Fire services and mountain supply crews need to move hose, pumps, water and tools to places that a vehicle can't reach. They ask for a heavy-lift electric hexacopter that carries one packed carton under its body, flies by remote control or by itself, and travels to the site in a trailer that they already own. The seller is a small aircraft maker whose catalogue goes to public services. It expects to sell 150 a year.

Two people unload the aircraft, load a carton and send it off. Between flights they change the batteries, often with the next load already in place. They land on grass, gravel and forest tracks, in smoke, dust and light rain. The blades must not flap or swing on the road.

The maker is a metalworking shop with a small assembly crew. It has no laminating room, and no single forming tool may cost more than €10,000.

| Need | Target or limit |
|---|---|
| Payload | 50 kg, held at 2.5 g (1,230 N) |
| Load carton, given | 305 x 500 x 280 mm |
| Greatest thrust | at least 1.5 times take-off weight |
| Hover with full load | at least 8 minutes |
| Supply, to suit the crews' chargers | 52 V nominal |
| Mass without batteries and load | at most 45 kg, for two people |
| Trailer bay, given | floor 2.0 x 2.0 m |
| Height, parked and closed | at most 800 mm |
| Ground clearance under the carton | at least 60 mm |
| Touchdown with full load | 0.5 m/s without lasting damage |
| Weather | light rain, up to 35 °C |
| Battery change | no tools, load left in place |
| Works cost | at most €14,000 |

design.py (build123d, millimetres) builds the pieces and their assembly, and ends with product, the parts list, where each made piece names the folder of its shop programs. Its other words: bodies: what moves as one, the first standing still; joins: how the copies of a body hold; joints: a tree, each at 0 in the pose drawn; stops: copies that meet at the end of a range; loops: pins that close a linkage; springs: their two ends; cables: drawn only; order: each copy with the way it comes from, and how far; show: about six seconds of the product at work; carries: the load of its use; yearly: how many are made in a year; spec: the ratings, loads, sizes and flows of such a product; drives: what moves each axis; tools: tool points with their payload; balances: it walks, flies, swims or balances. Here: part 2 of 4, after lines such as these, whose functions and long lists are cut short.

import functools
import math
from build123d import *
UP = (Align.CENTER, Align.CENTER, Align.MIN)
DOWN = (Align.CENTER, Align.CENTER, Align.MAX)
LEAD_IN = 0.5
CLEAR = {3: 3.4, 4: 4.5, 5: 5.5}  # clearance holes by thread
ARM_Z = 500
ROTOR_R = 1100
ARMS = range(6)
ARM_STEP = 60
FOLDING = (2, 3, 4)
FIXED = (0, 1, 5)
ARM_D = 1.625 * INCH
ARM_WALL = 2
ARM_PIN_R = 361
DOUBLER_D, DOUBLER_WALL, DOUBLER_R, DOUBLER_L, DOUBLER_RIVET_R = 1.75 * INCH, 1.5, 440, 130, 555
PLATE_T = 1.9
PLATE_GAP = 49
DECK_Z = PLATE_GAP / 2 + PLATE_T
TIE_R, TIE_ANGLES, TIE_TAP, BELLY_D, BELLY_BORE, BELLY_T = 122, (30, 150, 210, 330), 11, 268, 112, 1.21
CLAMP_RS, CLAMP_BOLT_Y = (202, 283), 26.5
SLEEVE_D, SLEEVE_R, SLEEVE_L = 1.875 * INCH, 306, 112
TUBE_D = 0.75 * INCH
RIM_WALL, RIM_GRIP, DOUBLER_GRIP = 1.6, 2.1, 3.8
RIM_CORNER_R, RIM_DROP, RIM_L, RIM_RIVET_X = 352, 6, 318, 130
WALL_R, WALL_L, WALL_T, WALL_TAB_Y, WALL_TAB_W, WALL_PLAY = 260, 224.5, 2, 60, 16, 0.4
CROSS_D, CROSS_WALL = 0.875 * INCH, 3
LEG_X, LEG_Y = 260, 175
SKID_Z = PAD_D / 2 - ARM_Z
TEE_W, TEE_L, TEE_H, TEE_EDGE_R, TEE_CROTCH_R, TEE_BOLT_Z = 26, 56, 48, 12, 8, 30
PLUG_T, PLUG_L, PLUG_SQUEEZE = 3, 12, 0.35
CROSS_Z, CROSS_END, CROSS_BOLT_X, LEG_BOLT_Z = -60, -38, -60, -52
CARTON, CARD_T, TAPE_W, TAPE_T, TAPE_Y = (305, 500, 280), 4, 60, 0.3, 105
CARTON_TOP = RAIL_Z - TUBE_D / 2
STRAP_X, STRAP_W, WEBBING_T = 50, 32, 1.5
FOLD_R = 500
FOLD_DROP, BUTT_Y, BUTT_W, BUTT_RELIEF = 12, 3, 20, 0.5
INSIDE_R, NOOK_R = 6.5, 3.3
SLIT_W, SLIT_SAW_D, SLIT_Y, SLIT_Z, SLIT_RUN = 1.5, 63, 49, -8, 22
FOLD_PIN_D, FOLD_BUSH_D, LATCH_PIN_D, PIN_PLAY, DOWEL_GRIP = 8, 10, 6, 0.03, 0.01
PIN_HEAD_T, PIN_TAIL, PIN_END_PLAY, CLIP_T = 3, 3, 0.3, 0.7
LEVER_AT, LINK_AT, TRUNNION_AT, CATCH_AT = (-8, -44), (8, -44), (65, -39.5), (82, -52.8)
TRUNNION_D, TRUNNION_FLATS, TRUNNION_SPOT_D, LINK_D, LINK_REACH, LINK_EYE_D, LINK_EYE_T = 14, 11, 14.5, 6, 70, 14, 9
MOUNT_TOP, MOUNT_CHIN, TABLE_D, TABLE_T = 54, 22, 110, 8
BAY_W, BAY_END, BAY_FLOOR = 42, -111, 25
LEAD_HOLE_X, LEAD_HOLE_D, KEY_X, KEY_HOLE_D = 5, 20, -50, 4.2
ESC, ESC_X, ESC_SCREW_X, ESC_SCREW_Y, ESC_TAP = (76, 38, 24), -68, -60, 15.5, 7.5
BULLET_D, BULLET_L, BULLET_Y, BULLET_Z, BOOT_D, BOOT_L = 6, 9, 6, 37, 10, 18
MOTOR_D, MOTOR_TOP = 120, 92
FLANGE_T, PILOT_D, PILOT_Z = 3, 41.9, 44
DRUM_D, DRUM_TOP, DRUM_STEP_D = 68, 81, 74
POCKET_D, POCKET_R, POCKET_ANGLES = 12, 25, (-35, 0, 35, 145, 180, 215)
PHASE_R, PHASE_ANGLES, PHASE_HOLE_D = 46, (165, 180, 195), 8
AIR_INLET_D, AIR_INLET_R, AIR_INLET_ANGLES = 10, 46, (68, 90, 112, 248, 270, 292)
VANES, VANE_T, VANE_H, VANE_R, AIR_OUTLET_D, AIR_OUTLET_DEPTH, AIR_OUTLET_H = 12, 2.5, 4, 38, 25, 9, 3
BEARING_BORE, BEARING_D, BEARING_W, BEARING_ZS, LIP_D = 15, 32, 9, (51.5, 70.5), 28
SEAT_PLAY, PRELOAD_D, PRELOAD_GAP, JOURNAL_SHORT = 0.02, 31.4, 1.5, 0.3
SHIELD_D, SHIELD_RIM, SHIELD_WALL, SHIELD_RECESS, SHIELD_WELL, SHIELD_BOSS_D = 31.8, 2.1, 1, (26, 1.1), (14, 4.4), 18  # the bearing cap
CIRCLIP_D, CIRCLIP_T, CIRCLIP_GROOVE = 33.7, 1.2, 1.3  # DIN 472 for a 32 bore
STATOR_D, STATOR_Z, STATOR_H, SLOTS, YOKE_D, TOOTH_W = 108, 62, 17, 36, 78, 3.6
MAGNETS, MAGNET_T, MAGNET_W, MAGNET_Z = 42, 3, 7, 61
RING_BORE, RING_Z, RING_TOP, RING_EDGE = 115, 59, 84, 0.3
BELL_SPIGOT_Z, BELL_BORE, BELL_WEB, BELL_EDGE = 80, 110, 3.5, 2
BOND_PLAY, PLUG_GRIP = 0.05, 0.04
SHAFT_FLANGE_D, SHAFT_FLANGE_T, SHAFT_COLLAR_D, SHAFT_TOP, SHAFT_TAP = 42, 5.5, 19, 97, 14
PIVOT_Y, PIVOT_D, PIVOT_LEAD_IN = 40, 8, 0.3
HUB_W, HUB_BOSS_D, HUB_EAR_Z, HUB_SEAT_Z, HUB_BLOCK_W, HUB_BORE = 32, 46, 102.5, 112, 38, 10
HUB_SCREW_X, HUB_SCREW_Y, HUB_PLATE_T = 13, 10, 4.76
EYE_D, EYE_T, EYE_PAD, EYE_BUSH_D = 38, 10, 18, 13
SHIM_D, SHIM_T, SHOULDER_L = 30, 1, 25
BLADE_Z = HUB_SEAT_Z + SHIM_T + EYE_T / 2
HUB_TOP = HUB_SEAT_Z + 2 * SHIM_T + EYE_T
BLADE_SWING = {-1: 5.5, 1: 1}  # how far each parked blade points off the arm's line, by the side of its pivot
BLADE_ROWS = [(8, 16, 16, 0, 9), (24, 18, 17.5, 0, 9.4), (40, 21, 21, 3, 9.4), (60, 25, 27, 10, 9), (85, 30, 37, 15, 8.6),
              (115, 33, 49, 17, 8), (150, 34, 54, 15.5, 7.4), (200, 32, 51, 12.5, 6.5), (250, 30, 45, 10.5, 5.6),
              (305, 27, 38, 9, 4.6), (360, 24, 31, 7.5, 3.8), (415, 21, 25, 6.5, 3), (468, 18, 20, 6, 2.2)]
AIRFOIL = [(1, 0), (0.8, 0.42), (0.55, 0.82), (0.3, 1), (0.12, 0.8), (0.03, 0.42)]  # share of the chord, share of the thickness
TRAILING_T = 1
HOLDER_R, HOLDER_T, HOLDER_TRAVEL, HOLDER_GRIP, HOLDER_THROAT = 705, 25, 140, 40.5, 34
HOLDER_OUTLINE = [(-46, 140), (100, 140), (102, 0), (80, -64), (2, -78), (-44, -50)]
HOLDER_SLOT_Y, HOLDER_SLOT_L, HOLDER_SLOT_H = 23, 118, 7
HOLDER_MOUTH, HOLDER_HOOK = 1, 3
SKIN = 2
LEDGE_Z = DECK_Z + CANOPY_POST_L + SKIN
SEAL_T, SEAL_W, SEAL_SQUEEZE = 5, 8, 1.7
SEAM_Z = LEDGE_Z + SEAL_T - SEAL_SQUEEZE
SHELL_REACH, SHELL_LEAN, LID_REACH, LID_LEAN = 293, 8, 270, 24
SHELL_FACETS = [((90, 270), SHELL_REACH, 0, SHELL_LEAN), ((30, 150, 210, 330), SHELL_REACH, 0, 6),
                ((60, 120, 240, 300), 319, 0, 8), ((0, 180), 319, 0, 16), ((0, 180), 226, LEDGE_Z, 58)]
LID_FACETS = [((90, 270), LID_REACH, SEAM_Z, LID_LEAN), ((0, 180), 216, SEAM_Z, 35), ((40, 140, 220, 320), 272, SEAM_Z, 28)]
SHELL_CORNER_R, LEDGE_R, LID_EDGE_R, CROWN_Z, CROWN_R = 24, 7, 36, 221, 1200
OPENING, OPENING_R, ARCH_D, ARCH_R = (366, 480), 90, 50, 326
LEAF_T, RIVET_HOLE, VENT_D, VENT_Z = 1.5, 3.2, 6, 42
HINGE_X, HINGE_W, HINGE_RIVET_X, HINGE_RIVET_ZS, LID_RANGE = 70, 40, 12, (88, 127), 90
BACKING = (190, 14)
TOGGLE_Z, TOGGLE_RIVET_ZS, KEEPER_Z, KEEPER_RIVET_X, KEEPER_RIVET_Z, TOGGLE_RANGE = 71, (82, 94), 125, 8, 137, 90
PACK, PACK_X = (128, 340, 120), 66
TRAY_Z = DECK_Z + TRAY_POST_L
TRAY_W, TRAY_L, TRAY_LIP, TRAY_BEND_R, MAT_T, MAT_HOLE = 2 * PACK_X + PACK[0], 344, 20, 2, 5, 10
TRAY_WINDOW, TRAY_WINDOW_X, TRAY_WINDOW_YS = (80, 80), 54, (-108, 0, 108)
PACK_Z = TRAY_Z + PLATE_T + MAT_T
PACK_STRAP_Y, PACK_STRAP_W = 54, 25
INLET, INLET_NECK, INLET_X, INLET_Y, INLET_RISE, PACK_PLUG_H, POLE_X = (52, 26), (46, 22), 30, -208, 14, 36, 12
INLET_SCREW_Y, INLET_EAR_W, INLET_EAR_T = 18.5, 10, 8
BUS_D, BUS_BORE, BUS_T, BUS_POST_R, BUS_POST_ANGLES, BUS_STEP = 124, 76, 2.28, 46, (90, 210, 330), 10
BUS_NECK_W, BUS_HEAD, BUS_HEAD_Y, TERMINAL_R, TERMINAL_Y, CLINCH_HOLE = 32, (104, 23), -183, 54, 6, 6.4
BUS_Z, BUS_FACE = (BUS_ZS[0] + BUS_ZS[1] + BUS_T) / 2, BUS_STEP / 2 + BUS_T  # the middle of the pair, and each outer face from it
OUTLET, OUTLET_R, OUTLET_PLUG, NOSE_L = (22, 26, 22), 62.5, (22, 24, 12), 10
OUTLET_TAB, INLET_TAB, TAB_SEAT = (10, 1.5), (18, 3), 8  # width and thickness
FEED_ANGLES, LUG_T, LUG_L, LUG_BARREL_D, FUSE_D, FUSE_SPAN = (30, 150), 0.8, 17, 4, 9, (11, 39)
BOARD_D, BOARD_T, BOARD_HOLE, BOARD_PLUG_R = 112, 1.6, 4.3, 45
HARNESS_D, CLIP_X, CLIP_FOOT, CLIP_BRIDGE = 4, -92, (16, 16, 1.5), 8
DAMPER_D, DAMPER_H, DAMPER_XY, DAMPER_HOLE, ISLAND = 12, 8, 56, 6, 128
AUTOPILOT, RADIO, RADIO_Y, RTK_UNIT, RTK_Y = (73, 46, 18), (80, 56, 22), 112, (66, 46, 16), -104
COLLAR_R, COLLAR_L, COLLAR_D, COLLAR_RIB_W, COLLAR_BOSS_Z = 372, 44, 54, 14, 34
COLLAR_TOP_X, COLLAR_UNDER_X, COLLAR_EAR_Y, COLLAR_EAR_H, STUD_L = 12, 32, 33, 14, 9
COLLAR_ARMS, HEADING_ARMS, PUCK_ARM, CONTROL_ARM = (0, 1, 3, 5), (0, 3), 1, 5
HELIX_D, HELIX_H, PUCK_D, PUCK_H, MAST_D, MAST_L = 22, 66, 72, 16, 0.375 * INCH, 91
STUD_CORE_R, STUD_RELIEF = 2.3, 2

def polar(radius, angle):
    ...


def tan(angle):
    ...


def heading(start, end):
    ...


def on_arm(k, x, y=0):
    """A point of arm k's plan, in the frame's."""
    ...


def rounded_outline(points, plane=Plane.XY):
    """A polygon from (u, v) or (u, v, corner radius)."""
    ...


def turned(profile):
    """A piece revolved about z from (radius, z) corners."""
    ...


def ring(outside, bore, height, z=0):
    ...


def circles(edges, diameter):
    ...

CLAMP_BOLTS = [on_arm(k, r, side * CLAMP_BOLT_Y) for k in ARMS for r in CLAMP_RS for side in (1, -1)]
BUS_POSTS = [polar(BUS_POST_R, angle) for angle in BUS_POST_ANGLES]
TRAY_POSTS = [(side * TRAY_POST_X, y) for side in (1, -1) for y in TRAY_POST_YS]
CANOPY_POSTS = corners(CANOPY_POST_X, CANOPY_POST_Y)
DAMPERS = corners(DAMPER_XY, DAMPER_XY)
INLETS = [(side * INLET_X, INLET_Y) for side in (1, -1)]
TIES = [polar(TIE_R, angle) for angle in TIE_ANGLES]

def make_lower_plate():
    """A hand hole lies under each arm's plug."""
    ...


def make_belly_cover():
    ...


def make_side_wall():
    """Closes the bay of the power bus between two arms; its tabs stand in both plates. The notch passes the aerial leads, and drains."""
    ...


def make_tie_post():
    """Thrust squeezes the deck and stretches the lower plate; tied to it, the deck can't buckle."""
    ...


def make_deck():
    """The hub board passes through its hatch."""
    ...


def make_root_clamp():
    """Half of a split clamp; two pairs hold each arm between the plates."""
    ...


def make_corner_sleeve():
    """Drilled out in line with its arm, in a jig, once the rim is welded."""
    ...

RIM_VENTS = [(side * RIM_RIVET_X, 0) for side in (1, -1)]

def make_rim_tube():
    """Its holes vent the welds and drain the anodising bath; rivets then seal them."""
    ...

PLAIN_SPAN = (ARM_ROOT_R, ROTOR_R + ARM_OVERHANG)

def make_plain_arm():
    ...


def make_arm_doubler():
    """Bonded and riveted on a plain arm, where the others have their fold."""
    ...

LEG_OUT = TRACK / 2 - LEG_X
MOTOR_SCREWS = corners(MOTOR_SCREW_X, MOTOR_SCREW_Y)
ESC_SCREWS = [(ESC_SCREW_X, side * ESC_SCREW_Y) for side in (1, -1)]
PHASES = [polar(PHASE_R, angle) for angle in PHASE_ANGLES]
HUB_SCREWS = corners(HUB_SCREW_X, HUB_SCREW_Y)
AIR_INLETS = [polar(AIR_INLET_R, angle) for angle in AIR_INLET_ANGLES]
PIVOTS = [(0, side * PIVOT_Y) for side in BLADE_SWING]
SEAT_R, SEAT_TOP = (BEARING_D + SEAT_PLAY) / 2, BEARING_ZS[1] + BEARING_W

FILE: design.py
BASE_OUTSIDE = [(PILOT_D / 2 - LEAD_IN, PILOT_Z), (PILOT_D / 2, PILOT_Z + LEAD_IN), (PILOT_D / 2, MOUNT_TOP), (MOTOR_D / 2, MOUNT_TOP),
                (MOTOR_D / 2, MOUNT_TOP + FLANGE_T), (DRUM_STEP_D / 2, MOUNT_TOP + FLANGE_T), (DRUM_STEP_D / 2, STATOR_Z), (DRUM_D / 2, STATOR_Z),
                (DRUM_D / 2, DRUM_TOP - 1), (DRUM_D / 2 - 1, DRUM_TOP)]
BASE_BORE = [(SEAT_R + LEAD_IN, PILOT_Z), (SEAT_R, PILOT_Z + LEAD_IN), (SEAT_R, SEAT_TOP), (LIP_D / 2, SEAT_TOP), (LIP_D / 2, DRUM_TOP)]
POCKETS = [polar(POCKET_R, angle) for angle in POCKET_ANGLES]
POCKET_DEPTH, MOTOR_TAP = 22, 10
SHIELD_Z = BEARING_ZS[0] - PRELOAD_GAP
CIRCLIP_ZS = (SHIELD_Z - SHIELD_RIM - CIRCLIP_T, BEARING_ZS[1] - CIRCLIP_T)  # the floors of their grooves


def make_motor_base():
    """One bore with a sliding fit takes both bearings. The upper one is bonded in with retaining compound, between the lip and a circlip,
    whose groove keeps the compound off the lower seat."""
    with BuildPart() as base:
        add(turned(BASE_OUTSIDE + BASE_BORE[::-1]))
        with Locations(*[(0, 0, z) for z in CIRCLIP_ZS]):
            Cylinder(CIRCLIP_D / 2, CIRCLIP_GROOVE, align=UP, mode=Mode.SUBTRACT)
        with Locations(*[(x, y, DRUM_TOP) for x, y in POCKETS]):
            Hole(POCKET_D / 2, POCKET_DEPTH)
        with Locations(*AIR_INLETS):
            Hole(AIR_INLET_D / 2, DRUM_TOP)
        with Locations(*PHASES):
            Hole(PHASE_HOLE_D / 2, DRUM_TOP)
        with Locations(*[(x, y, MOUNT_TOP) for x, y in MOTOR_SCREWS]):
            Cylinder(4 / 2, MOTOR_TAP, align=UP, mode=Mode.SUBTRACT)
    return base.part


# The lift screw clamps both inner rings on the inner spacer. The upper outer ring is fast against the lip and takes the lift.
# The lower one slides, and a wave spring under it pushes up with 100 N, as the lift does: the upper bearing bears 90 N at rest, 390 N at most.
SPACER_Z = BEARING_ZS[0] + BEARING_W
INNER_SPACER = (SHAFT_COLLAR_D, BEARING_BORE + 0.1, BEARING_ZS[1] - SPACER_Z)
SHIELD_H = SHIELD_WELL[1] + SHIELD_WALL


def make_bearing_cap():
    """Seats the wave spring, and shuts the turning end of the shaft off from the leads; z = 0 is its rim."""
    with BuildPart() as cap:
        Cylinder(SHIELD_D / 2, SHIELD_RIM, align=DOWN)
        Cylinder(SHIELD_BOSS_D / 2, SHIELD_H, align=DOWN)
        for diameter, depth in (SHIELD_RECESS, SHIELD_WELL):
            Hole(diameter / 2, depth)
    return cap.part


def make_inner_spacer():
    return ring(*INNER_SPACER)


SHAFT_FOOT = BEARING_ZS[0] + JOURNAL_SHORT
SHAFT_SEAT = MOTOR_TOP - BELL_WEB
SHAFT_R = BEARING_BORE / 2
SHAFT_PROFILE = [(0, SHAFT_FOOT), (SHAFT_R - LEAD_IN, SHAFT_FOOT), (SHAFT_R, SHAFT_FOOT + LEAD_IN), (SHAFT_R, SEAT_TOP), (SHAFT_COLLAR_D / 2, SEAT_TOP),
                 (SHAFT_COLLAR_D / 2, SHAFT_SEAT - SHAFT_FLANGE_T), (SHAFT_FLANGE_D / 2, SHAFT_SEAT - SHAFT_FLANGE_T), (SHAFT_FLANGE_D / 2, SHAFT_SEAT),
                 (SHAFT_R - PIN_PLAY / 2, SHAFT_SEAT), (SHAFT_R - PIN_PLAY / 2, SHAFT_TOP - LEAD_IN), (SHAFT_R - LEAD_IN, SHAFT_TOP), (0, SHAFT_TOP)]


def make_motor_shaft():
    """The hub screws draw bell and hub down on its flange; its spigot centres both."""
    with BuildPart() as shaft:
        add(turned(SHAFT_PROFILE))
        with Locations((0, 0, SHAFT_FOOT)):
            Cylinder(6 / 2, SHAFT_TAP, align=UP, mode=Mode.SUBTRACT)
        with Locations(*HUB_SCREWS):
            Hole(4 / 2, SHAFT_TOP)
    return shaft.part


BELL_SPIGOT_R = (RING_BORE - BOND_PLAY) / 2
BELL_OUTSIDE = [(BELL_SPIGOT_R - LEAD_IN, BELL_SPIGOT_Z), (BELL_SPIGOT_R, BELL_SPIGOT_Z + LEAD_IN), (BELL_SPIGOT_R, RING_TOP), (MOTOR_D / 2, RING_TOP),
                (MOTOR_D / 2, MOTOR_TOP - BELL_EDGE), (MOTOR_D / 2 - BELL_EDGE, MOTOR_TOP)]
VANE_Z = SHAFT_SEAT - VANE_H
BELL_INSIDE = [(BELL_BORE / 2, BELL_SPIGOT_Z), (BELL_BORE / 2, VANE_Z), (VANE_R, VANE_Z), (VANE_R, SHAFT_SEAT), (SHAFT_R + LEAD_IN, SHAFT_SEAT),
               (SHAFT_R, SHAFT_SEAT + LEAD_IN), (SHAFT_R, MOTOR_TOP)]
AIR_OUTLET_R = (MOTOR_D + AIR_OUTLET_D) / 2 - AIR_OUTLET_DEPTH


def air_channel():
    """The room between two vanes, along x."""
    with BuildSketch() as channel:
        Circle(BELL_BORE / 2 - 0.5)
        with Locations((VANE_T / 2 / polar(1, 180 / VANES)[1], 0)):
            Polygon((0, 0), polar(MOTOR_D, -180 / VANES), polar(MOTOR_D, 180 / VANES), align=None, mode=Mode.INTERSECT)
        Rectangle(2 * (VANE_R - 2 * NOOK_R), MOTOR_D, mode=Mode.SUBTRACT)
        fillet(channel.vertices(), NOOK_R)
    return channel.sketch


def make_motor_bell():
    """A fan: its vanes fling air out through the slots in its rim, and so draw it up through the base and between the coils."""
    channel = air_channel()
    with BuildPart() as bell:
        add(turned(BELL_OUTSIDE + BELL_INSIDE[::-1]))
        with BuildSketch(Plane.XY.offset(VANE_Z)):
            with PolarLocations(0, VANES):
                add(channel)
        extrude(amount=VANE_H, mode=Mode.SUBTRACT)
        with Locations((0, 0, SHAFT_SEAT)), PolarLocations(AIR_OUTLET_R, VANES):
            Cylinder(AIR_OUTLET_D / 2, AIR_OUTLET_H, align=DOWN, mode=Mode.SUBTRACT)
        with Locations(*HUB_SCREWS):
            Hole(CLEAR[4] / 2, SHAFT_TOP)
    return bell.part


def make_rotor_ring():
    with BuildPart() as yoke:
        add(ring(MOTOR_D, RING_BORE, RING_TOP - RING_Z, RING_Z))
        chamfer(circles(yoke.edges(), RING_BORE), RING_EDGE)
    return yoke.part


# ---------------------------------------------------------------- folding propeller

def hub_outline():
    with BuildSketch() as outline:
        SlotCenterToCenter(2 * PIVOT_Y, HUB_W, rotation=90)
        Circle(HUB_BOSS_D / 2)
        fillet([v for v in outline.vertices() if abs(abs(v.X) - HUB_W / 2) < 1e-4 and abs(v.Y) < PIVOT_Y / 2], 12)
    return outline.sketch


HUB_FOOT_D = HUB_BOSS_D - 2


def make_propeller_hub():
    """Each blade bolt's shoulder passes through the plate and stands in the ear, 1.3 short of its underside. The lock nut clamps plate,
    shims, eye and ear solid with about 1 kN, so that the eye's faces bear the flap moment and the blade folds with 4 N m."""
    outline = Pos(0, 0, HUB_EAR_Z) * hub_outline()
    with BuildPart() as hub:
        extrude(outline, HUB_TOP - HUB_EAR_Z)
        with Locations(*[(0, side * (HUB_BLOCK_W / 2 + PIVOT_Y / 2), HUB_SEAT_Z) for side in (1, -1)]):
            Box(HUB_BOSS_D, PIVOT_Y, HUB_TOP, align=UP, mode=Mode.SUBTRACT)
        with Locations((0, 0, MOTOR_TOP)):
            Cylinder(HUB_FOOT_D / 2, HUB_EAR_Z - MOTOR_TOP, align=UP)
            Cylinder(SHAFT_R, SHAFT_TOP + 1 - MOTOR_TOP, align=UP, mode=Mode.SUBTRACT)
        chamfer(min(circles(hub.edges(), BEARING_BORE), key=lambda e: e.arc_center.Z), LEAD_IN)
        Hole(HUB_BORE / 2, 2 * HUB_TOP)
        with Locations(*HUB_SCREWS):
            Hole(CLEAR[4] / 2, 2 * HUB_TOP)
        with Locations(*PIVOTS):
            Hole(PIVOT_D / 2, 2 * HUB_TOP)
        chamfer([e for e in circles(hub.edges(), PIVOT_D) if e.arc_center.Z > HUB_EAR_Z + 1], PIVOT_LEAD_IN)
    return hub.part


def make_hub_plate():
    outline = hub_outline()
    with BuildPart() as plate:
        extrude(outline, HUB_PLATE_T)
        Hole(HUB_BORE / 2)
        with Locations(*HUB_SCREWS):
            Hole(CLEAR[4] / 2)
        with Locations(*PIVOTS):
            Hole(PIVOT_D / 2)
    return plate.part


def blade_section(hand, span, lead, trail, pitch, thickness):
    """The airfoil at one station; its underside flattens as the pitch sets in."""
    back = 0.5 + 0.25 * min(span / 100, 1) * (pitch > 0)

    def point(share, lift):
        y = lead - share * (lead + trail)
        return hand * y, y * tan(pitch) + lift

    upper = [point(u, TRAILING_T / 2 + h * (thickness - TRAILING_T) * back) for u, h in AIRFOIL]
    lower = [point(u, -TRAILING_T / 2 - h * (thickness - TRAILING_T) * (1 - back)) for u, h in AIRFOIL]
    with BuildSketch(Plane.YZ.offset(span)) as section:
        with BuildLine():
            Spline(*upper, point(0, 0), *lower[::-1])
            Line(lower[0], upper[0])
        make_face()
    return section.sketch


def blade(hand):
    """Along x from its pivot; hand is 1 for a rotor that turns anticlockwise."""
    sections = [blade_section(hand, *row) for row in BLADE_ROWS]
    with BuildPart() as piece:
        with BuildSketch():
            with Locations((EYE_PAD / 2, 0)):
                SlotCenterToCenter(EYE_PAD, EYE_D)
        extrude(amount=EYE_T / 2, both=True, taper=1)
        loft(sections)
        Hole(EYE_BUSH_D / 2, EYE_T)
    return piece.part


def make_blade_ccw():
    return blade(1)


def make_blade_cw():
    return blade(-1)


def make_eye_bush():
    """The blade comes with it; the fibres of the root run round it."""
    return ring(EYE_BUSH_D - BOND_PLAY, PIVOT_D, EYE_T, -EYE_T / 2)


def make_blade_shim():
    return ring(SHIM_D, PIVOT_D + 0.3, SHIM_T)


def make_blade_holder():
    """Firm EVA foam, 45 Shore A, pushed on from the side. Its throat snaps over the arm; its lip is lifted over both blade tips,
    and the square hook at the lip's end shuts them in."""
    end, sill = HOLDER_SLOT_Y - HOLDER_SLOT_L / 2, BLADE_Z - HOLDER_SLOT_H / 2 - HOLDER_HOOK
    with BuildPart() as holder:
        with BuildSketch() as plate:
            Polygon(*HOLDER_OUTLINE[::-1], align=None)
            fillet(plate.vertices(), 14)
            Circle(HOLDER_GRIP / 2, mode=Mode.SUBTRACT)
            Polygon((0, -HOLDER_THROAT / 2), (0, HOLDER_THROAT / 2), (-20, HOLDER_THROAT / 2), (-50, 28), (-50, -28), (-20, -HOLDER_THROAT / 2), align=None, mode=Mode.SUBTRACT)
            fillet([v for v in plate.vertices() if v.X < -40 and abs(v.Y) < 30], 6)
            with Locations((HOLDER_SLOT_Y, BLADE_Z)):
                RectangleRounded(HOLDER_SLOT_L, HOLDER_SLOT_H, 1, mode=Mode.SUBTRACT)
            with Locations((end + HOLDER_MOUTH, sill - HOLDER_MOUTH)):
                Rectangle(HOLDER_MOUTH, HOLDER_SLOT_H, align=(Align.MAX, Align.MIN), mode=Mode.SUBTRACT)
                Rectangle(HOLDER_SLOT_L, HOLDER_MOUTH, align=(Align.MAX, Align.MIN), mode=Mode.SUBTRACT)
        extrude(amount=HOLDER_T)
    return holder.part


# ---------------------------------------------------------------- canopy

def facet(bearing, reach, height, lean, inset=0):
    """A leaning face that passes `reach` from the centre at `height`, moved inward by `inset`."""
    normal = Vector(*polar(math.cos(math.radians(lean)), bearing), math.sin(math.radians(lean)))
    return Plane(Vector(*polar(reach, bearing), height) - normal * inset, z_dir=normal)


def faceted(facets, inset, foot, top):
    with BuildPart() as form:
        with Locations((0, 0, foot)):
            Box(800, 800, top - foot, align=UP)
        for bearings, *slope in facets:
            for bearing in bearings:
                split(bisect_by=facet(bearing, *slope, inset), keep=Keep.BOTTOM)
    return form.part


@functools.cache
def shell_form(inset, foot):
    top = LEDGE_Z - inset
    with BuildPart() as form:
        add(faceted(SHELL_FACETS, inset, foot, top))
        fillet([e for e in form.edges() if foot + 1 < e.center().Z < top - 0.1], SHELL_CORNER_R - inset)
        fillet(form.faces().sort_by(Axis.Z)[-1].edges(), LEDGE_R - inset)
    return form.part


@functools.cache
def lid_form(inset, foot):
    with BuildPart() as form:
        add(faceted(LID_FACETS, inset, foot, CROWN_Z + 10))
        with Locations((0, 0, CROWN_Z - CROWN_R)):
            Sphere(CROWN_R - inset, rotation=(0, 90, 0), mode=Mode.INTERSECT)
        fillet([e for e in form.edges() if e.center().Z > foot + 1], LID_EDGE_R - inset)
    return form.part


def on_wall(z, out=0):
    """(y, z) of a point that stands `out` off the canopy's rear wall at height z; the nose is the same, turned round."""
    reach, foot, lean = (LID_REACH, SEAM_Z, LID_LEAN) if z > SEAM_Z else (SHELL_REACH, 0, SHELL_LEAN)
    dy, dz = polar(out, lean)
    return reach - (z - foot) * tan(lean) + dy, z + dz


def wall_plane(x, z, end=1, out=0):
    """On the rear (end = 1) or nose (end = -1) wall, looking outward."""
    (y0, z0), (y1, z1) = on_wall(z, out), on_wall(z, out + 1)
    return Plane((x, end * y0, z0), x_dir=(1, 0, 0), z_dir=(0, end * (y1 - y0), z1 - z0))


HINGE_RIVET_XS = [side * HINGE_X + step * HINGE_RIVET_X for side in (1, -1) for step in (1, -1)]
HINGE_RIVETS = [(x, z, 1) for z in HINGE_RIVET_ZS for x in HINGE_RIVET_XS]
LATCH_RIVETS = [(0, z, -1) for z in TOGGLE_RIVET_ZS] + [(side * KEEPER_RIVET_X, KEEPER_RIVET_Z, -1) for side in (1, -1)]
SHELL_RIVETS = [rivet for rivet in HINGE_RIVETS + LATCH_RIVETS if rivet[1] < SEAM_Z]
LID_RIVETS = [rivet for rivet in HINGE_RIVETS + LATCH_RIVETS if rivet[1] > SEAM_Z]
ARCHES = [Plane((*on_arm(k, ARCH_R), 0), z_dir=(*on_arm(k, 1), 0)) for k in ARMS]
ARCH_DEPTH = 40
VENT = wall_plane(0, VENT_Z, -1)


def opening_outline():
    with BuildSketch(Plane.XY.offset(LEDGE_Z)) as opening:
        RectangleRounded(*OPENING, OPENING_R)
    return opening.sketch


def make_canopy_shell():
    """The vent under the latch lets the barometer breathe."""
    opening = opening_outline()
    with BuildPart() as shell:
        add(shell_form(0, 0))
        add(shell_form(SKIN, -5), mode=Mode.SUBTRACT)
        extrude(opening, 2 * SKIN, both=True, mode=Mode.SUBTRACT)
        with Locations(*ARCHES):
            Hole(ARCH_D / 2, ARCH_DEPTH)
        with Locations(*[(x, y, LEDGE_Z) for x, y in CANOPY_POSTS]):
            Hole(CLEAR[4] / 2, 2 * SKIN)
        with Locations(*[wall_plane(*rivet) for rivet in SHELL_RIVETS]):
            Hole(RIVET_HOLE / 2, 2 * SKIN)
        with Locations(VENT):
            Hole(VENT_D / 2, 2 * SKIN)
    return shell.part


def make_canopy_lid():
    with BuildPart() as lid:
        add(lid_form(0, SEAM_Z))
        add(lid_form(SKIN, SEAM_Z - 5), mode=Mode.SUBTRACT)
        with Locations(*[wall_plane(*rivet) for rivet in LID_RIVETS]):
            Hole(RIVET_HOLE / 2, 2 * SKIN)
    return lid.part


def make_hinge_backing():
    """Takes the hinges' rivets and spreads their torque over the plastic wall."""
    with BuildPart() as strip:
        with BuildSketch():
            RectangleRounded(*BACKING, 3)
            with Locations(*[(x, 0) for x in HINGE_RIVET_XS]):
                Circle(RIVET_HOLE / 2, mode=Mode.SUBTRACT)
        extrude(amount=PLATE_T)
    return strip.part


def make_lid_seal():
    with BuildPart() as seal:
        with BuildSketch() as band:
            Rectangle(800, 800)
            for bearings, reach, *_ in LID_FACETS:
                for bearing in bearings:
                    split(bisect_by=facet(bearing, reach + 1, 0, 0), keep=Keep.BOTTOM)
            fillet(band.vertices(), LID_EDGE_R)
            offset(amount=-SEAL_W, mode=Mode.SUBTRACT)
        extrude(amount=SEAL_T)
    return seal.part


# ---------------------------------------------------------------- battery tray, power bus, avionics

def tray_cutouts():
    with BuildSketch() as cutouts:
        with Locations(*[(side * TRAY_WINDOW_X, y) for side in (1, -1) for y in TRAY_WINDOW_YS]):
            RectangleRounded(*TRAY_WINDOW, 12)
    return cutouts.sketch


def make_battery_tray():
    inner, outer = TRAY_L / 2, TRAY_L / 2 + PLATE_T
    half = [(outer, 0, TRAY_BEND_R + PLATE_T), (outer, TRAY_LIP), (inner, TRAY_LIP), (inner, PLATE_T, TRAY_BEND_R)]
    section, windows = rounded_outline(half + [(-p[0], *p[1:]) for p in half[::-1]], Plane.YZ), tray_cutouts()
    with BuildPart() as tray:
        extrude(section, TRAY_W / 2, both=True)
        extrude(windows, PLATE_T, mode=Mode.SUBTRACT)
        with Locations(*TRAY_POSTS):
            Hole(CLEAR[4] / 2)
    return tray.part


def make_battery_mat():
    """Foam; its holes clear the heads of the tray's screws, and leave them in reach."""
    windows = tray_cutouts()
    with BuildPart() as mat:
        with BuildSketch():
            RectangleRounded(TRAY_W, PACK[1], 6)
        extrude(amount=MAT_T)
        extrude(windows, MAT_T, mode=Mode.SUBTRACT)
        with Locations(*TRAY_POSTS):
            Hole(MAT_HOLE / 2)
    return mat.part


# Each stands to one side, so that no screw of one pole faces a screw of the other.
TERMINALS = [*[on_arm(k, TERMINAL_R, TERMINAL_Y) for k in (*ARMS, *[angle / ARM_STEP for angle in FEED_ANGLES])], *[(x - POLE_X, BUS_HEAD_Y) for x, y in INLETS]]


def make_bus_plate():
    """One pole of the main supply: the upper plate is plus, and the lower, turned over, minus. A ring feeds the arms, a tongue reaches
    the battery inlets. It is powder coated, but for the pads round its clinch nuts."""
    with BuildPart() as bus:
        with BuildSketch() as outline:
            Circle(BUS_D / 2)
            Rectangle(BUS_NECK_W, -BUS_HEAD_Y, align=(Align.CENTER, Align.MAX))
            with Locations((0, BUS_HEAD_Y)):
                Rectangle(*BUS_HEAD)
            fillet([v for v in outline.vertices() if v.Y < 0], 3)
        extrude(amount=BUS_T)
        Hole(BUS_BORE / 2)
        with Locations(*BUS_POSTS):
            Hole(CLEAR[4] / 2)
        with Locations(*TERMINALS):
            Hole(CLINCH_HOLE / 2)
    return bus.part


def make_hub_board():
    with BuildPart() as board:
        Cylinder(BOARD_D / 2, BOARD_T, align=UP)
        with Locations(*BUS_POSTS):
            Hole(BOARD_HOLE / 2)
    return board.part


def make_damper_plate():
    with BuildPart() as plate:
        with BuildSketch():
            RectangleRounded(ISLAND, ISLAND, 8)
            with Locations((0, ISLAND / 2), (0, -ISLAND / 2)):
                RectangleRounded(60, ISLAND - 60, 8, mode=Mode.SUBTRACT)
            with Locations(*DAMPERS):
                Circle(DAMPER_HOLE / 2, mode=Mode.SUBTRACT)
        extrude(amount=PLATE_T)
    return plate.part


COLLAR_BORE = SLEEVE_D + 0.1


def collar_section():
    """A ring with a rib above and below for the antennas, and a lug for the pinch bolt."""
    with BuildSketch(Plane.YZ) as section:
        Circle(COLLAR_D / 2)
        RectangleRounded(COLLAR_RIB_W, 2 * COLLAR_BOSS_Z, 1.5)
        with Locations((COLLAR_EAR_Y - 4, 0)):
            RectangleRounded(20, COLLAR_EAR_H, 1.5)
        Circle(COLLAR_BORE / 2, mode=Mode.SUBTRACT)
    return section.sketch


def make_antenna_collar():
    section = collar_section()
    with BuildPart() as collar:
        extrude(section, COLLAR_L, dir=(1, 0, 0))
        for x, align in ((COLLAR_TOP_X, UP), (COLLAR_TOP_X, DOWN), (COLLAR_UNDER_X, DOWN)):
            with Locations((x, 0)):
                Cylinder(6 / 2, COLLAR_BOSS_Z, align=align, mode=Mode.SUBTRACT)
        with Locations((COLLAR_L / 2, COLLAR_EAR_Y)):
            Box(COLLAR_L, COLLAR_D / 2, SLIT_W, mode=Mode.SUBTRACT)
            Hole(CLEAR[4] / 2, COLLAR_EAR_H)
    return collar.part


def make_receiver_mast():
    """An M6 stud with a thread relief at each end."""
    foot = [(0, -STUD_L), (STUD_CORE_R, -STUD_L), (3, 3 - STUD_CORE_R - STUD_L), (3, -STUD_RELIEF), (STUD_CORE_R, -STUD_RELIEF), (STUD_CORE_R, 0), (MAST_D / 2, 0)]
    return turned(foot + [(r, MAST_L - z) for r, z in foot[::-1]])


# ---------------------------------------------------------------- standard parts and bought units

CAP_HEADS = {3: (5.5, 3, 2.5), 4: (7, 4, 3), 5: (8.5, 5, 4)}  # ISO 4762: diameter, height, key
BUTTON_HEADS = {3: (5.7, 1.65, 2), 4: (7.6, 2.2, 2.5), 5: (9.5, 2.75, 3), 6: (10.5, 3.3, 4)}  # ISO 7380
LOCK_NUTS = {4: (7, 3.2, 5), 5: (8, 4.7, 6.2), 6: (10, 5.2, 7)}  # ISO 10511: across flats, height of the hexagon, height
E_CLIPS = {4: 9, 6: 12}  # DIN 6799: outside by groove
WASHER_M6 = (12, 6.4, 1.6)  # ISO 7089


def keyed(profile, key, top, depth):
    with BuildPart() as screw:
        add(turned(profile))
        with BuildSketch(Plane.XY.offset(top)):
            RegularPolygon(key / 2, 6, major_radius=False)
        extrude(amount=-depth, mode=Mode.SUBTRACT)
    return screw.part


def shank(d, length):
    return [(0, -length), (0.38 * d, -length), (d / 2, 0.12 * d - length), (d / 2, 0)]


def cap_screw(d, length):
    head, height, key = CAP_HEADS[d]
    return keyed(shank(d, length) + [(head / 2, 0), (head / 2, 0.9 * height), (0.45 * head, height), (0, height)], key, height, 0.55 * height)


def button_screw(d, length):
    head, height, key = BUTTON_HEADS[d]
    crown = [(head / 2, 0), (head / 2, 0.15 * height), (0.4 * head, 0.62 * height), (0.62 * key, height), (0, height)]
    return keyed(shank(d, length) + crown, key, height, 0.6 * height)


def lock_nut(d):
    flats, hexagon, height = LOCK_NUTS[d]
    with BuildPart() as nut:
        with BuildSketch():
            RegularPolygon(flats / 2, 6, major_radius=False)
        extrude(amount=hexagon)
        Cylinder(0.46 * flats, height, align=UP)
        Hole(d / 2)
    return nut.part


def make_tail_nut():
    with BuildPart() as nut:
        with BuildSketch():
            RegularPolygon(10 / 2, 6, major_radius=False, rotation=30)
        extrude(amount=5.2)
        Hole(LINK_D / 2)
    return nut.part


def make_link():
    """DIN 444 eye bolt, along x from its eye."""
    with BuildPart() as link:
        Cylinder(LINK_EYE_D / 2, LINK_EYE_T)
        with BuildSketch(Plane.YZ):
            Circle(LINK_D / 2)
        extrude(amount=LINK_REACH)
        Hole((LATCH_PIN_D + PIN_PLAY) / 2)
    return link.part


def dowel(d, length):
    return turned([(0, 0), (0.4 * d, 0), (d / 2, 0.1 * d), (d / 2, length - 0.1 * d), (0.4 * d, length), (0, length)])


def make_clinch_nut():
    return turned([(2.5, -0.9), (CLINCH_HOLE / 2, -0.9), (CLINCH_HOLE / 2, 0), (4.35, 0), (4.35, 2), (2.5, 2)])


def e_clip(groove):
    with BuildPart() as clip:
        Cylinder(E_CLIPS[groove] / 2, CLIP_T, align=UP)
        Hole(groove / 2)
        Box(E_CLIPS[groove], 0.85 * groove, 2 * CLIP_T, align=(Align.MIN, Align.CENTER, Align.CENTER), mode=Mode.SUBTRACT)
    return clip.part


def standoff(length):
    """Hexagonal, M4 at both ends."""
    with BuildPart() as post:
        with BuildSketch():
            RegularPolygon(4, 6, major_radius=False)
        extrude(amount=length)
        with Locations((0, 0, 0), (0, 0, length)):
            Cylinder(2, 24, mode=Mode.SUBTRACT)
    return post.part


def block(size, radius=4, z=0):
    with BuildPart() as unit:
        with BuildSketch(Plane.XY.offset(z)):
            RectangleRounded(size[0], size[1], radius)
        extrude(amount=size[2])
        chamfer(unit.edges().group_by(Axis.Z)[-1], min(1, radius / 2))
    return unit.part


def rivet(grip):
    return turned([(0, -grip - 1.8), (1.4, -grip - 1.5), (2.6, -grip), (1.5, -grip), (1.5, 0), (2.6, 0), (1.4, 1.5), (0, 1.8)])


def make_blade_bolt():
    """ISO 7379 shoulder screw, 8 x 25, M6."""
    r, end = (PIVOT_D - PIN_PLAY) / 2, -SHOULDER_L - 11
    return keyed([(0, end), (2.4, end), (3, end + 0.6), (3, -SHOULDER_L), (r, -SHOULDER_L), (r, 0), (6.5, 0), (6.5, 5), (6, 5.5), (0, 5.5)], 4, 5.5, 3)


def make_circlip():
    with BuildPart() as clip:
        add(ring(CIRCLIP_D, LIP_D, CIRCLIP_T))
        Box(CIRCLIP_D, 9, 3 * CIRCLIP_T, align=(Align.MIN, Align.CENTER, Align.CENTER), mode=Mode.SUBTRACT)
    return clip.part


TOOTH_ROOT, TOOTH_TIP, SHOE_W = YOKE_D / 2, STATOR_D / 2 - 1.5, 7.4
ESC_END, ESC_TOP = ESC_X + ESC[0] / 2, BAY_FLOOR + ESC[2]
PHASE_PIN_Z = ESC_TOP - BULLET_L
BULLETS = [Plane((ESC_END, side * BULLET_Y, BULLET_Z), z_dir=(1, 0, 0)) for side in (-1, 1)]

def make_stator_core():
    with BuildPart() as core:
        with BuildSketch(Plane.XY.offset(STATOR_Z)):
            Circle(TOOTH_ROOT)
            with PolarLocations(TOOTH_ROOT - 1, SLOTS):
                Rectangle(TOOTH_TIP - TOOTH_ROOT + 1, TOOTH_W, align=(Align.MIN, Align.CENTER))
            with PolarLocations(TOOTH_TIP, SLOTS):
                Rectangle(STATOR_D / 2 - TOOTH_TIP, SHOE_W, align=(Align.MIN, Align.CENTER))
            Circle((DRUM_D + 0.06) / 2, mode=Mode.SUBTRACT)
        extrude(amount=STATOR_H)
    return core.part


def make_stator_winding():
    """A coil on each tooth, joined by the ring of the phase links. Its three pins enter the speed controller as the motor is seated."""
    length, overhang = TOOTH_TIP - TOOTH_ROOT - 1, 2.5
    links = STATOR_Z - overhang - 1
    with BuildPart() as winding:
        with Locations((0, 0, STATOR_Z + STATOR_H / 2)):
            with PolarLocations((TOOTH_ROOT + TOOTH_TIP) / 2, SLOTS):
                Box(length, TOOTH_W + 3, STATOR_H + 2 * overhang)
                Box(length, TOOTH_W, STATOR_H, mode=Mode.SUBTRACT)
        add(ring(2 * PHASE_R + 4, 2 * PHASE_R - 4, 2, links))
        with Locations(*[(x, y, PHASE_PIN_Z) for x, y in PHASES]):
            Cylinder(BULLET_D / 2, links + 0.5 - PHASE_PIN_Z, align=UP)
    return winding.part


def make_magnet_ring():
    outside = RING_BORE - 0.1
    with BuildPart() as magnets:
        add(ring(outside, outside - 2 * MAGNET_T, BELL_SPIGOT_Z - MAGNET_Z, MAGNET_Z))
        with Locations((0, 0, MAGNET_Z + 1)):
            with PolarLocations(outside / 2, MAGNETS):
                Box(3 * MAGNET_T, math.pi * outside / MAGNETS - MAGNET_W, STATOR_H + 2, align=UP, mode=Mode.SUBTRACT)
    return magnets.part


def make_speed_controller():
    """Sockets for the motor's pins in its top, and for the arm's pair in its end; it is screwed down on thermal paste."""
    with BuildPart() as controller:
        with Locations((ESC_X, 0)):
            add(block(ESC, 6, BAY_FLOOR))
        with Locations(*ESC_SCREWS):
            Hole(CLEAR[3] / 2, MOUNT_TOP)
        with Locations(*[(x, y, ESC_TOP) for x, y in PHASES]):
            CounterSinkHole(BULLET_D / 2, BULLET_D / 2 + 1, BULLET_L + 0.5, 90)
        with Locations(*BULLETS):
            Hole(BULLET_D / 2, BULLET_L + 0.5)
    return controller.part


def make_controller_plug():
    """One pole each, so that it passes the grommet; plus and minus are of opposite gender, which is left out."""
    r = (BULLET_D + PLUG_GRIP) / 2
    return turned([(0, -BULLET_L), (r - LEAD_IN, -BULLET_L), (r, LEAD_IN - BULLET_L), (r, 0), (BOOT_D / 2, 0), (BOOT_D / 2, BOOT_L, 1.5), (0, BOOT_L)])


def make_lamp_module():
    r = ARM_D / 2
    return turned([(0, -8), (r - ARM_WALL - 0.05, -8), (r - ARM_WALL - 0.05, 0), (r - 0.5, 0), (r - 0.5, 3), (r - 5, 18, 6), (0, 18)])


def end_plug(diameter, wall, bore=0):
    """Rubber, larger than the tube's bore."""
    r, grip = diameter / 2, diameter / 2 - wall + PLUG_SQUEEZE
    return turned([(bore / 2, -PLUG_L), (grip - 1, -PLUG_L), (grip, 1 - PLUG_L), (grip, 0), (r, 0), (r, PLUG_T, 2), (bore / 2, PLUG_T)])


def grommet(hole, bore, outside, spans, sheet=PLATE_T):
    """Rubber, with a neck in each sheet that it passes; spans are the heights of the sheets' undersides."""
    flank = [(outside / 2 - 1.5, spans[0] - 1.5)]
    for z in spans:
        flank += [(outside / 2 - (z == spans[0]), z), (hole / 2, z), (hole / 2, z + sheet), (outside / 2 - (z == spans[-1]), z + sheet)]
    top = spans[-1] + sheet + 1.5
    return turned([(bore / 2, spans[0] - 1.5), *flank, (outside / 2 - 1.5, top), (bore / 2, top)])


def make_lead_grommet():
    """Lines the way from the controller's bay into the arm."""
    r, bore, depth = LEAD_HOLE_D / 2, LEAD_HOLE_D / 2 - 1.2, 9
    return turned([(bore, -depth), (r - 0.4, -depth), (r + 0.2, 1 - depth), (r + 0.2, 0), (r + 2, 0), (r + 2, 1), (bore, 1)])


def keyed_nose(width, height, plane):
    """One corner is cut off, so that the plug goes in one way only."""
    return rounded_outline([(width / 2, height / 2), (-width / 2, height / 2), (-width / 2, -height / 2), (width / 2 - 2, -height / 2), (width / 2, 2 - height / 2)], plane)


def both_poles(y):
    """A place on the plus plate, and its like under the minus plate; x points out from the bus, and z = 0 is the middle of the pair."""
    return [Rot(turn, 0, 0) * Pos(0, y, BUS_FACE) for turn in (0, 180)]


def tab(width, thickness, screw_x):
    """A connector's contact, which leaves its housing as a flat tab that is screwed to a bus plate."""
    with BuildPart() as contact:
        with Locations((TAB_SEAT, 0)):
            Box(TAB_SEAT - screw_x + 6, width, thickness, align=(Align.MAX, Align.CENTER, Align.MIN))
        with Locations((screw_x, 0)):
            Hole(CLEAR[5] / 2)
    return contact.part


INLET_DECK = PLATE_GAP / 2 - BUS_Z
INLET_TOP = INLET_DECK + PLATE_T + INLET_RISE
INLET_SCREW_X, OUTLET_SCREW_X = INLET_Y + INLET[1] / 2 - BUS_HEAD_Y, TERMINAL_R - OUTLET_R
INLET_EARS = [(INLET[1] / 2 + side * INLET_SCREW_Y, 0) for side in (1, -1)]


def make_inlet_tab():
    return tab(*INLET_TAB, INLET_SCREW_X)


def make_outlet_tab():
    return tab(*OUTLET_TAB, OUTLET_SCREW_X)


def battery_nose(grip=0):
    return keyed_nose(INLET_NECK[1] - 5 + grip, INLET_NECK[0] - 5 + grip, Plane((INLET[1] / 2, 0, INLET_TOP)))


def make_battery_inlet():
    """Its neck stands through the deck, to which its ears are screwed."""
    nose, contact, foot = battery_nose(), make_inlet_tab(), -BUS_FACE - INLET_TAB[1] - 2
    with BuildPart() as inlet:
        with BuildSketch(Plane((INLET[1] / 2, 0, INLET_DECK))):
            RectangleRounded(*INLET[::-1], 3)
        extrude(amount=foot - INLET_DECK)
        with BuildSketch(Plane((INLET[1] / 2, 0, INLET_DECK))):
            SlotCenterToCenter(2 * INLET_SCREW_Y, INLET_EAR_W)
        extrude(amount=-INLET_EAR_T)
        with BuildSketch(Plane((INLET[1] / 2, 0, INLET_DECK))):
            RectangleRounded(*INLET_NECK[::-1], 3)
        extrude(amount=INLET_TOP - INLET_DECK)
        extrude(nose, -2 * NOSE_L, mode=Mode.SUBTRACT)
        with Locations(*[(x, y, INLET_DECK) for x, y in INLET_EARS]):
            Hole(4 / 2, INLET_EAR_T)
        with Locations(*both_poles(-POLE_X)):
            add(contact, mode=Mode.SUBTRACT)
    return inlet.part


def make_battery_plug():
    nose = battery_nose(PLUG_GRIP)
    with BuildPart() as plug:
        with Locations((INLET[1] / 2, 0)):
            add(block((*INLET[::-1], PACK_PLUG_H), 5, INLET_TOP))
        extrude(nose, -2 * NOSE_L)
    return plug.part


def arm_nose(grip=0):
    return keyed_nose(OUTLET_PLUG[1] - 3 + grip, OUTLET_PLUG[2] - 3 + grip, Plane.YZ.offset(OUTLET[0]))


def make_arm_outlet():
    nose, contact = arm_nose(), make_outlet_tab()
    with BuildPart() as outlet:
        with Locations((OUTLET[0] / 2, 0)):
            add(block(OUTLET, 1, -OUTLET[2] / 2))
        extrude(nose, -NOSE_L, mode=Mode.SUBTRACT)
        with Locations(*both_poles(TERMINAL_Y)):
            add(contact, mode=Mode.SUBTRACT)
    return outlet.part


def make_arm_plug():
    nose = arm_nose(PLUG_GRIP)
    with BuildPart() as plug:
        with Locations((OUTLET[0] + OUTLET_PLUG[0] / 2, 0)):
            add(block(OUTLET_PLUG, 1, -OUTLET_PLUG[2] / 2))
        extrude(nose, -NOSE_L)
    return plug.part


LUG_BARREL = Plane((0, 0, LUG_BARREL_D / 2), x_dir=(0, 1, 0), z_dir=(1, 0, 0))


def make_feed_lug():
    """A ring terminal, along x from its screw."""
    with BuildPart() as lug:
        Cylinder(5, LUG_T, align=UP)
        Box(FUSE_SPAN[0] - 1, LUG_BARREL_D - 1, LUG_T, align=(Align.MIN, Align.CENTER, Align.MIN))
        with BuildSketch(LUG_BARREL.offset(LUG_L)):
            Circle(LUG_BARREL_D / 2)
        extrude(amount=-LUG_L / 2)
        Hole(CLEAR[5] / 2)
    return lug.part


def make_feed_fuse():
    """Crimped straight on the plus lug, so that no thin lead is unfused."""
    with BuildPart() as fuse:
        with BuildSketch(LUG_BARREL.offset(FUSE_SPAN[0])):
            Circle(FUSE_D / 2)
        extrude(amount=FUSE_SPAN[1] - FUSE_SPAN[0])
        with Locations(LUG_BARREL):
            Cylinder(LUG_BARREL_D / 2, LUG_L, align=UP, mode=Mode.SUBTRACT)
    return fuse.part


def make_radio():
    """Data and video link, with its fan."""
    with BuildPart() as radio:
        add(block(RADIO))
        with Locations((0, 0, RADIO[2])):
            Cylinder(19, 6, mode=Mode.SUBTRACT)
            with PolarLocations(0, 3):
                Box(40, 2, 3, align=DOWN)
            Cylinder(7, 3, align=DOWN)
    return radio.part


def make_harness_clip():
    with BuildPart() as clip:
        add(block(CLIP_FOOT, 2))
        Box(CLIP_BRIDGE, CLIP_BRIDGE, CLIP_BRIDGE, align=UP)
        with Locations(along_x(0, CLIP_BRIDGE / 2)):
            Hole(HARNESS_D / 2)
    return clip.part


def webbing(points, width, plane):
    inside = rounded_outline(points)
    with BuildPart() as strap:
        with BuildSketch(plane):
            add(inside)
            offset(amount=WEBBING_T)
            add(inside, mode=Mode.SUBTRACT)
        extrude(amount=width / 2, both=True)
    return strap.part


def make_pack_strap():
    x, top = TRAY_W / 2, PACK_Z + PACK[2] - TRAY_Z
    return webbing([(-x, 0), (x, 0), (x, top), (-x, top)], PACK_STRAP_W, Plane.XZ)


def make_load_strap():
    """Round the carton and over both cross tubes, with its cam buckle at the rear."""
    end, bottom, r = CARTON[1] / 2, CARTON_TOP - CARTON[2], CROSS_D / 2
    run, rise = end - LEG_Y, CROSS_Z - CARTON_TOP
    slope = math.atan2(rise, run) + math.asin(r / math.hypot(run, rise))
    half = [(end, bottom), (end, CARTON_TOP), (LEG_Y + r * math.tan(slope / 2), CROSS_Z + r, r)]
    with BuildPart() as strap:
        add(webbing(half + [(-p[0], *p[1:]) for p in half[::-1]], STRAP_W, Plane.YZ))
        with Locations((0, end + 0.5, CARTON_TOP - 70)):
            Box(STRAP_W + 8, 12, 45, align=(Align.CENTER, Align.MIN, Align.CENTER))
    return strap.part


def make_carton():
    with BuildPart() as carton:
        Box(*CARTON, align=DOWN)
        with Locations((0, 0, -CARTON[2] / 2)):
            Box(TAPE_W, CARTON[1] + 2 * TAPE_T, CARTON[2] + 2 * TAPE_T)
            with Locations((0, TAPE_Y), (0, -TAPE_Y)):
                Box(CARTON[0] + 2 * TAPE_T, TAPE_W, CARTON[2])
            Box(*[size - 2 * CARD_T for size in CARTON], mode=Mode.SUBTRACT)
    return carton.part


def wall_strip(points, width):
    """Extruded along x from (y, z) corners."""
    section = rounded_outline(points, Plane.YZ)
    with BuildPart() as strip:
        extrude(section, width / 2, both=True)
    return strip.part


def leaf(z0, z1, inner=0, outer=LEAF_T):
    return [on_wall(z0, inner), on_wall(z0, outer), on_wall(z1, outer), on_wall(z1, inner)]


HINGE_OUT, HINGE_R = 4.6, 3
HINGE_AXIS = on_wall(LEDGE_Z, HINGE_OUT)
TOGGLE_OUT = 6
TOGGLE_AXIS = on_wall(TOGGLE_Z, TOGGLE_OUT)


def along_x(y, z, x=0):
    return Plane((x, y, z), z_dir=(1, 0, 0))


def make_hinge_foot():
    """The fixed leaf of a friction hinge, with its pin."""
    with BuildPart() as foot:
        add(wall_strip(leaf(HINGE_RIVET_ZS[0] - 7, LEDGE_Z - 5), HINGE_W))
        for side in (1, -1):
            with Locations((side * 3 * HINGE_W / 8, 0, 0)):
                add(wall_strip(leaf(LEDGE_Z - 7, LEDGE_Z, 1, HINGE_OUT), HINGE_W / 4))
            with Locations(along_x(*HINGE_AXIS, side * 3 * HINGE_W / 8)):
                Cylinder(HINGE_R, HINGE_W / 4)
        with Locations(along_x(*HINGE_AXIS)):
            Cylinder(1.5, HINGE_W)
        with Locations(*[wall_plane(side * HINGE_RIVET_X, HINGE_RIVET_ZS[0]) for side in (1, -1)]):
            Hole(RIVET_HOLE / 2, 2 * LEAF_T)
    return foot.part


def make_hinge_leaf():
    """The moving leaf; its lug meets the fixed leaf when the lid stands upright."""
    width, (y, z), root = HINGE_W / 2 - 0.2, HINGE_AXIS, SEAM_Z + 4
    lug = wall_strip(leaf(LEDGE_Z - 10, LEDGE_Z, LEAF_T, HINGE_OUT - 1.2), width).rotate(Axis((0, y, z), (1, 0, 0)), LID_RANGE)
    with BuildPart() as moving:
        add(wall_strip(leaf(root, HINGE_RIVET_ZS[1] + 7), HINGE_W))
        add(wall_strip([on_wall(root, 0.5), (y - 1, z), (y + 1, z + 1), on_wall(root + 2, 1)], width))
        with Locations(along_x(y, z)):
            Cylinder(HINGE_R, width)
        add(lug)
        with Locations(along_x(y, z)):
            Hole(1.52, HINGE_W)
        with Locations(*[wall_plane(side * HINGE_RIVET_X, HINGE_RIVET_ZS[1]) for side in (1, -1)]):
            Hole(RIVET_HOLE / 2, 2 * LEAF_T)
    return moving.part


def make_toggle_base():
    with BuildPart() as base:
        add(wall_strip(leaf(TOGGLE_Z - 7, TOGGLE_RIVET_ZS[1] + 5), 16))
        add(wall_strip(leaf(TOGGLE_Z - 1.5, TOGGLE_Z + 1.5, 1, TOGGLE_OUT), 16))
        with Locations(along_x(*TOGGLE_AXIS)):
            Cylinder(2.5, 16)
            Cylinder(1.5, 20)
        with Locations(*[wall_plane(0, z) for z in TOGGLE_RIVET_ZS]):
            Hole(RIVET_HOLE / 2, 2 * LEAF_T)
    return base.part


def make_toggle_lever():
    """Lever and loop of the toggle latch; shut, the loop pulls past its dead centre."""
    top, heel = TOGGLE_RIVET_ZS[1] + 8, TOGGLE_Z - (TOGGLE_OUT - LEAF_T) * math.cos(math.radians(SHELL_LEAN))
    bar = on_wall(KEEPER_Z + 1.4, 3.2)
    with BuildPart() as lever:
        add(wall_strip(leaf(heel, top, TOGGLE_OUT + 3, TOGGLE_OUT + 4.5), 20))
        for side in (1, -1):
            with Locations((side * 9.1, 0, 0)):
                add(wall_strip(leaf(TOGGLE_Z - 3, top, 3, TOGGLE_OUT + 4), 1.8))
            with Locations((side * 11, 0, 0)):
                add(wall_strip([on_wall(top - 10, 5), on_wall(top - 10, 8), (bar[0] + 1.2, bar[1] + 0.6), (bar[0] - 1.2, bar[1] - 0.6)], 3))
        with Locations(along_x(*bar)):
            Cylinder(1.5, 25)
        with Locations(along_x(*TOGGLE_AXIS)):
            Hole(1.52, 20)
    return lever.part


def make_toggle_keeper():
    """Its lug is a ramp, up which the loop draws the lid onto the seal."""
    with BuildPart() as keeper:
        add(wall_strip(leaf(KEEPER_RIVET_Z - 5, KEEPER_RIVET_Z + 5), 26))
        add(wall_strip(leaf(KEEPER_Z - 2, KEEPER_RIVET_Z), 14))
        add(wall_strip([on_wall(KEEPER_Z + rise, out) for rise, out in ((-2, 1), (-2.6, 8), (-1.8, 8), (0, 4.4), (0, 1))], 14))
        with Locations(*[wall_plane(side * KEEPER_RIVET_X, KEEPER_RIVET_Z) for side in (1, -1)]):
            Hole(RIVET_HOLE / 2, 2 * LEAF_T)
    return keeper.part


STUD = [(0, -STUD_L), (3, -STUD_L), (3, 0)]


def make_heading_antenna():
    return turned(STUD + [(HELIX_D / 2 + 1, 0), (HELIX_D / 2 + 1, 10), (HELIX_D / 2, 14), (HELIX_D / 2, HELIX_H, 4), (0, HELIX_H)])


def make_satellite_receiver():
    r = PUCK_D / 2
    return turned([(3, 0), (r, 0, 3), (r, PUCK_H - 4, 6), (r / 2, PUCK_H, 30), (0, PUCK_H), (0, STUD_L + 2), (3, STUD_L + 2)])


def whip(length):
    return turned(STUD + [(7, 0), (7, 24), (4.5, 26), (4.5, 42), (6.5, 44), (6.5, length / 2), (3.5, length, 2), (0, length)])


# ---------------------------------------------------------------- assembly

FLIP = Rot(180, 0, 0)
OUTWARD = Rot(0, 90, 0)
FRAME = Pos(0, 0, ARM_Z)
SIDES = (1, -1)
GEAR = [(sx, sy) for sx in SIDES for sy in SIDES]
PARKED = [(k, side) for k in ARMS for side in BLADE_SWING]


def arm(k, x=0, y=0, z=0):
    return FRAME * Rot(0, 0, ARM_STEP * k) * Pos(x, y, z)


def fold(k, x=0, y=0, z=0):
    return arm(k, FOLD_R + x, y, z)


def linkage(k, x=0, y=0, z=0):
    """In the plane of knuckle and latch."""
    return fold(k, x, y, z - FOLD_DROP)


def pod(k, x=0, y=0, z=0):
    return arm(k, ROTOR_R + x, y, z)


def frame(x=0, y=0, z=0):
    return FRAME * Pos(x, y, z)


def gear(sx, sy, x=0, z=0):
    """At the head of a leg, with x pointing outward."""
    return frame(sx * LEG_X, sy * LEG_Y) * Rot(0, 0, 90 - 90 * sx) * Pos(x, 0, z)


LINK_TILT, LINK_L, LEVER_ARM = heading(LINK_AT, TRUNNION_AT), math.dist(LINK_AT, TRUNNION_AT), math.dist(LEVER_AT, TRUNNION_AT)


def knee(k, x=0):
    """At the trunnion, with x along the link."""
    return linkage(k, *TRUNNION_AT) * Rot(0, 0, LINK_TILT) * Pos(x, 0, 0)


def outlet(k):
    return arm(k, OUTLET_R, 0, BUS_Z)


def inlet(x, y):
    """Both are set the same way round, so that two like packs have plus on the same side."""
    return frame(x, y + INLET[1] / 2, BUS_Z) * Rot(0, 0, -90)


def parked(k, side):
    return pod(k, 0, side * PIVOT_Y, BLADE_Z) * Rot(0, 0, 180 - BLADE_SWING[side])


if __name__ == "__main__":
    NOSE, ACROSS = Rot(0, 0, 180), Rot(0, 0, 90)
    GEAR_BOLTS = [gear(sx, sy, x, z) * Rot(-90 * sx * sy, 0, 0) for sx, sy in GEAR for x, z in ((0, LEG_BOLT_Z), (CROSS_BOLT_X, CROSS_Z))]
    TEE_BOLTS = [gear(sx, sy, LEG_OUT, SKID_Z + z) * OUTWARD for sx, sy in GEAR for z in (0, TEE_BOLT_Z)]
    ARM_BOLTS = [arm(k, ARM_PIN_R) * Rot(-90, 0, 0) for k in ARMS]
    RIMS = [arm(k + 0.5, polar(RIM_CORNER_R, 30)[0], 0, -RIM_DROP) * Rot(0, 0, -90) for k in ARMS]
    LATCH_PINS = [(k, at) for k in FOLDING for at in (LEVER_AT, CATCH_AT)]
    OUTLET_TABS = [outlet(k) * pole for k in ARMS for pole in both_poles(TERMINAL_Y)]
    INLET_TABS = [inlet(x, y) * pole for x, y in INLETS for pole in both_poles(-POLE_X)]
    LUGS = [arm(angle / ARM_STEP, TERMINAL_R, 0, BUS_Z) * pole for angle in FEED_ANGLES for pole in both_poles(TERMINAL_Y)]
    PADS = [*[(place * Pos(OUTLET_SCREW_X, 0, 0), OUTLET_TAB[1]) for place in OUTLET_TABS],
            *[(place * Pos(INLET_SCREW_X, 0, 0), INLET_TAB[1]) for place in INLET_TABS], *[(place, LUG_T) for place in LUGS]]
    COLLAR_BOLTS = [arm(k, COLLAR_R + COLLAR_L / 2, COLLAR_EAR_Y) for k in COLLAR_ARMS]
    PLATE_TOP = HUB_TOP + HUB_PLATE_T
    over = lambda k, z=0: arm(k, COLLAR_R + COLLAR_TOP_X, 0, COLLAR_BOSS_Z + z)
    under = lambda k, x=COLLAR_UNDER_X: arm(k, COLLAR_R + x, 0, -COLLAR_BOSS_Z) * FLIP

    def copies(piece, places):
        return [place * piece for place in places]

    assembly = Compound(children=[
        frame(z=-DECK_Z) * make_lower_plate(),  # Lower plate-1
        frame(z=PLATE_GAP / 2) * make_deck(),  # Deck-1
        *copies(make_root_clamp(), [arm(k, r) * half for half in (FLIP, Pos()) for k in ARMS for r in CLAMP_RS]),  # Root clamp
        *copies(cap_screw(5, 60), [frame(x, y, DECK_Z) for x, y in CLAMP_BOLTS]),  # Clamp bolt
        *copies(lock_nut(5), [frame(x, y, -DECK_Z) * FLIP for x, y in CLAMP_BOLTS]),  # Clamp nut
        *copies(make_side_wall(), [arm(k + 0.5, WALL_R - WALL_T / 2) * Location(Plane.YZ) for k in ARMS]),  # Side wall
        *copies(make_tie_post(), [frame(x, y, -PLATE_GAP / 2) for x, y in TIES]),  # Tie post
        *copies(button_screw(4, 10), [frame(x, y, DECK_Z) for x, y in TIES]),  # Tie screw
        frame(z=-DECK_Z - BELLY_T) * make_belly_cover(),  # Belly cover-1
        *copies(button_screw(4, 12), [frame(x, y, -DECK_Z - BELLY_T) * FLIP for x, y in TIES]),  # Belly screw
        *copies(make_corner_sleeve(), [arm(k, SLEEVE_R) for k in ARMS]),  # Corner sleeve
        *copies(make_rim_tube(), RIMS),  # Rim tube
        *copies(rivet(RIM_GRIP), [rim * Pos(x, y, TUBE_D / 2) for rim in RIMS for x, y in RIM_VENTS]),  # Rim rivet
        *copies(button_screw(5, 55), [place * Pos(0, 0, SLEEVE_D / 2) for place in ARM_BOLTS]),  # Arm bolt
        *copies(lock_nut(5), [place * Pos(0, 0, -SLEEVE_D / 2) * FLIP for place in ARM_BOLTS]),  # Arm nut
        *copies(make_plain_arm(), [arm(k, PLAIN_SPAN[0]) for k in FIXED]),  # Plain arm
        *copies(make_arm_doubler(), [arm(k, DOUBLER_R) for k in FIXED]),  # Arm doubler
        *copies(rivet(DOUBLER_GRIP), [arm(k, DOUBLER_RIVET_R, 0, DOUBLER_D / 2) for k in FIXED]),  # Doubler rivet
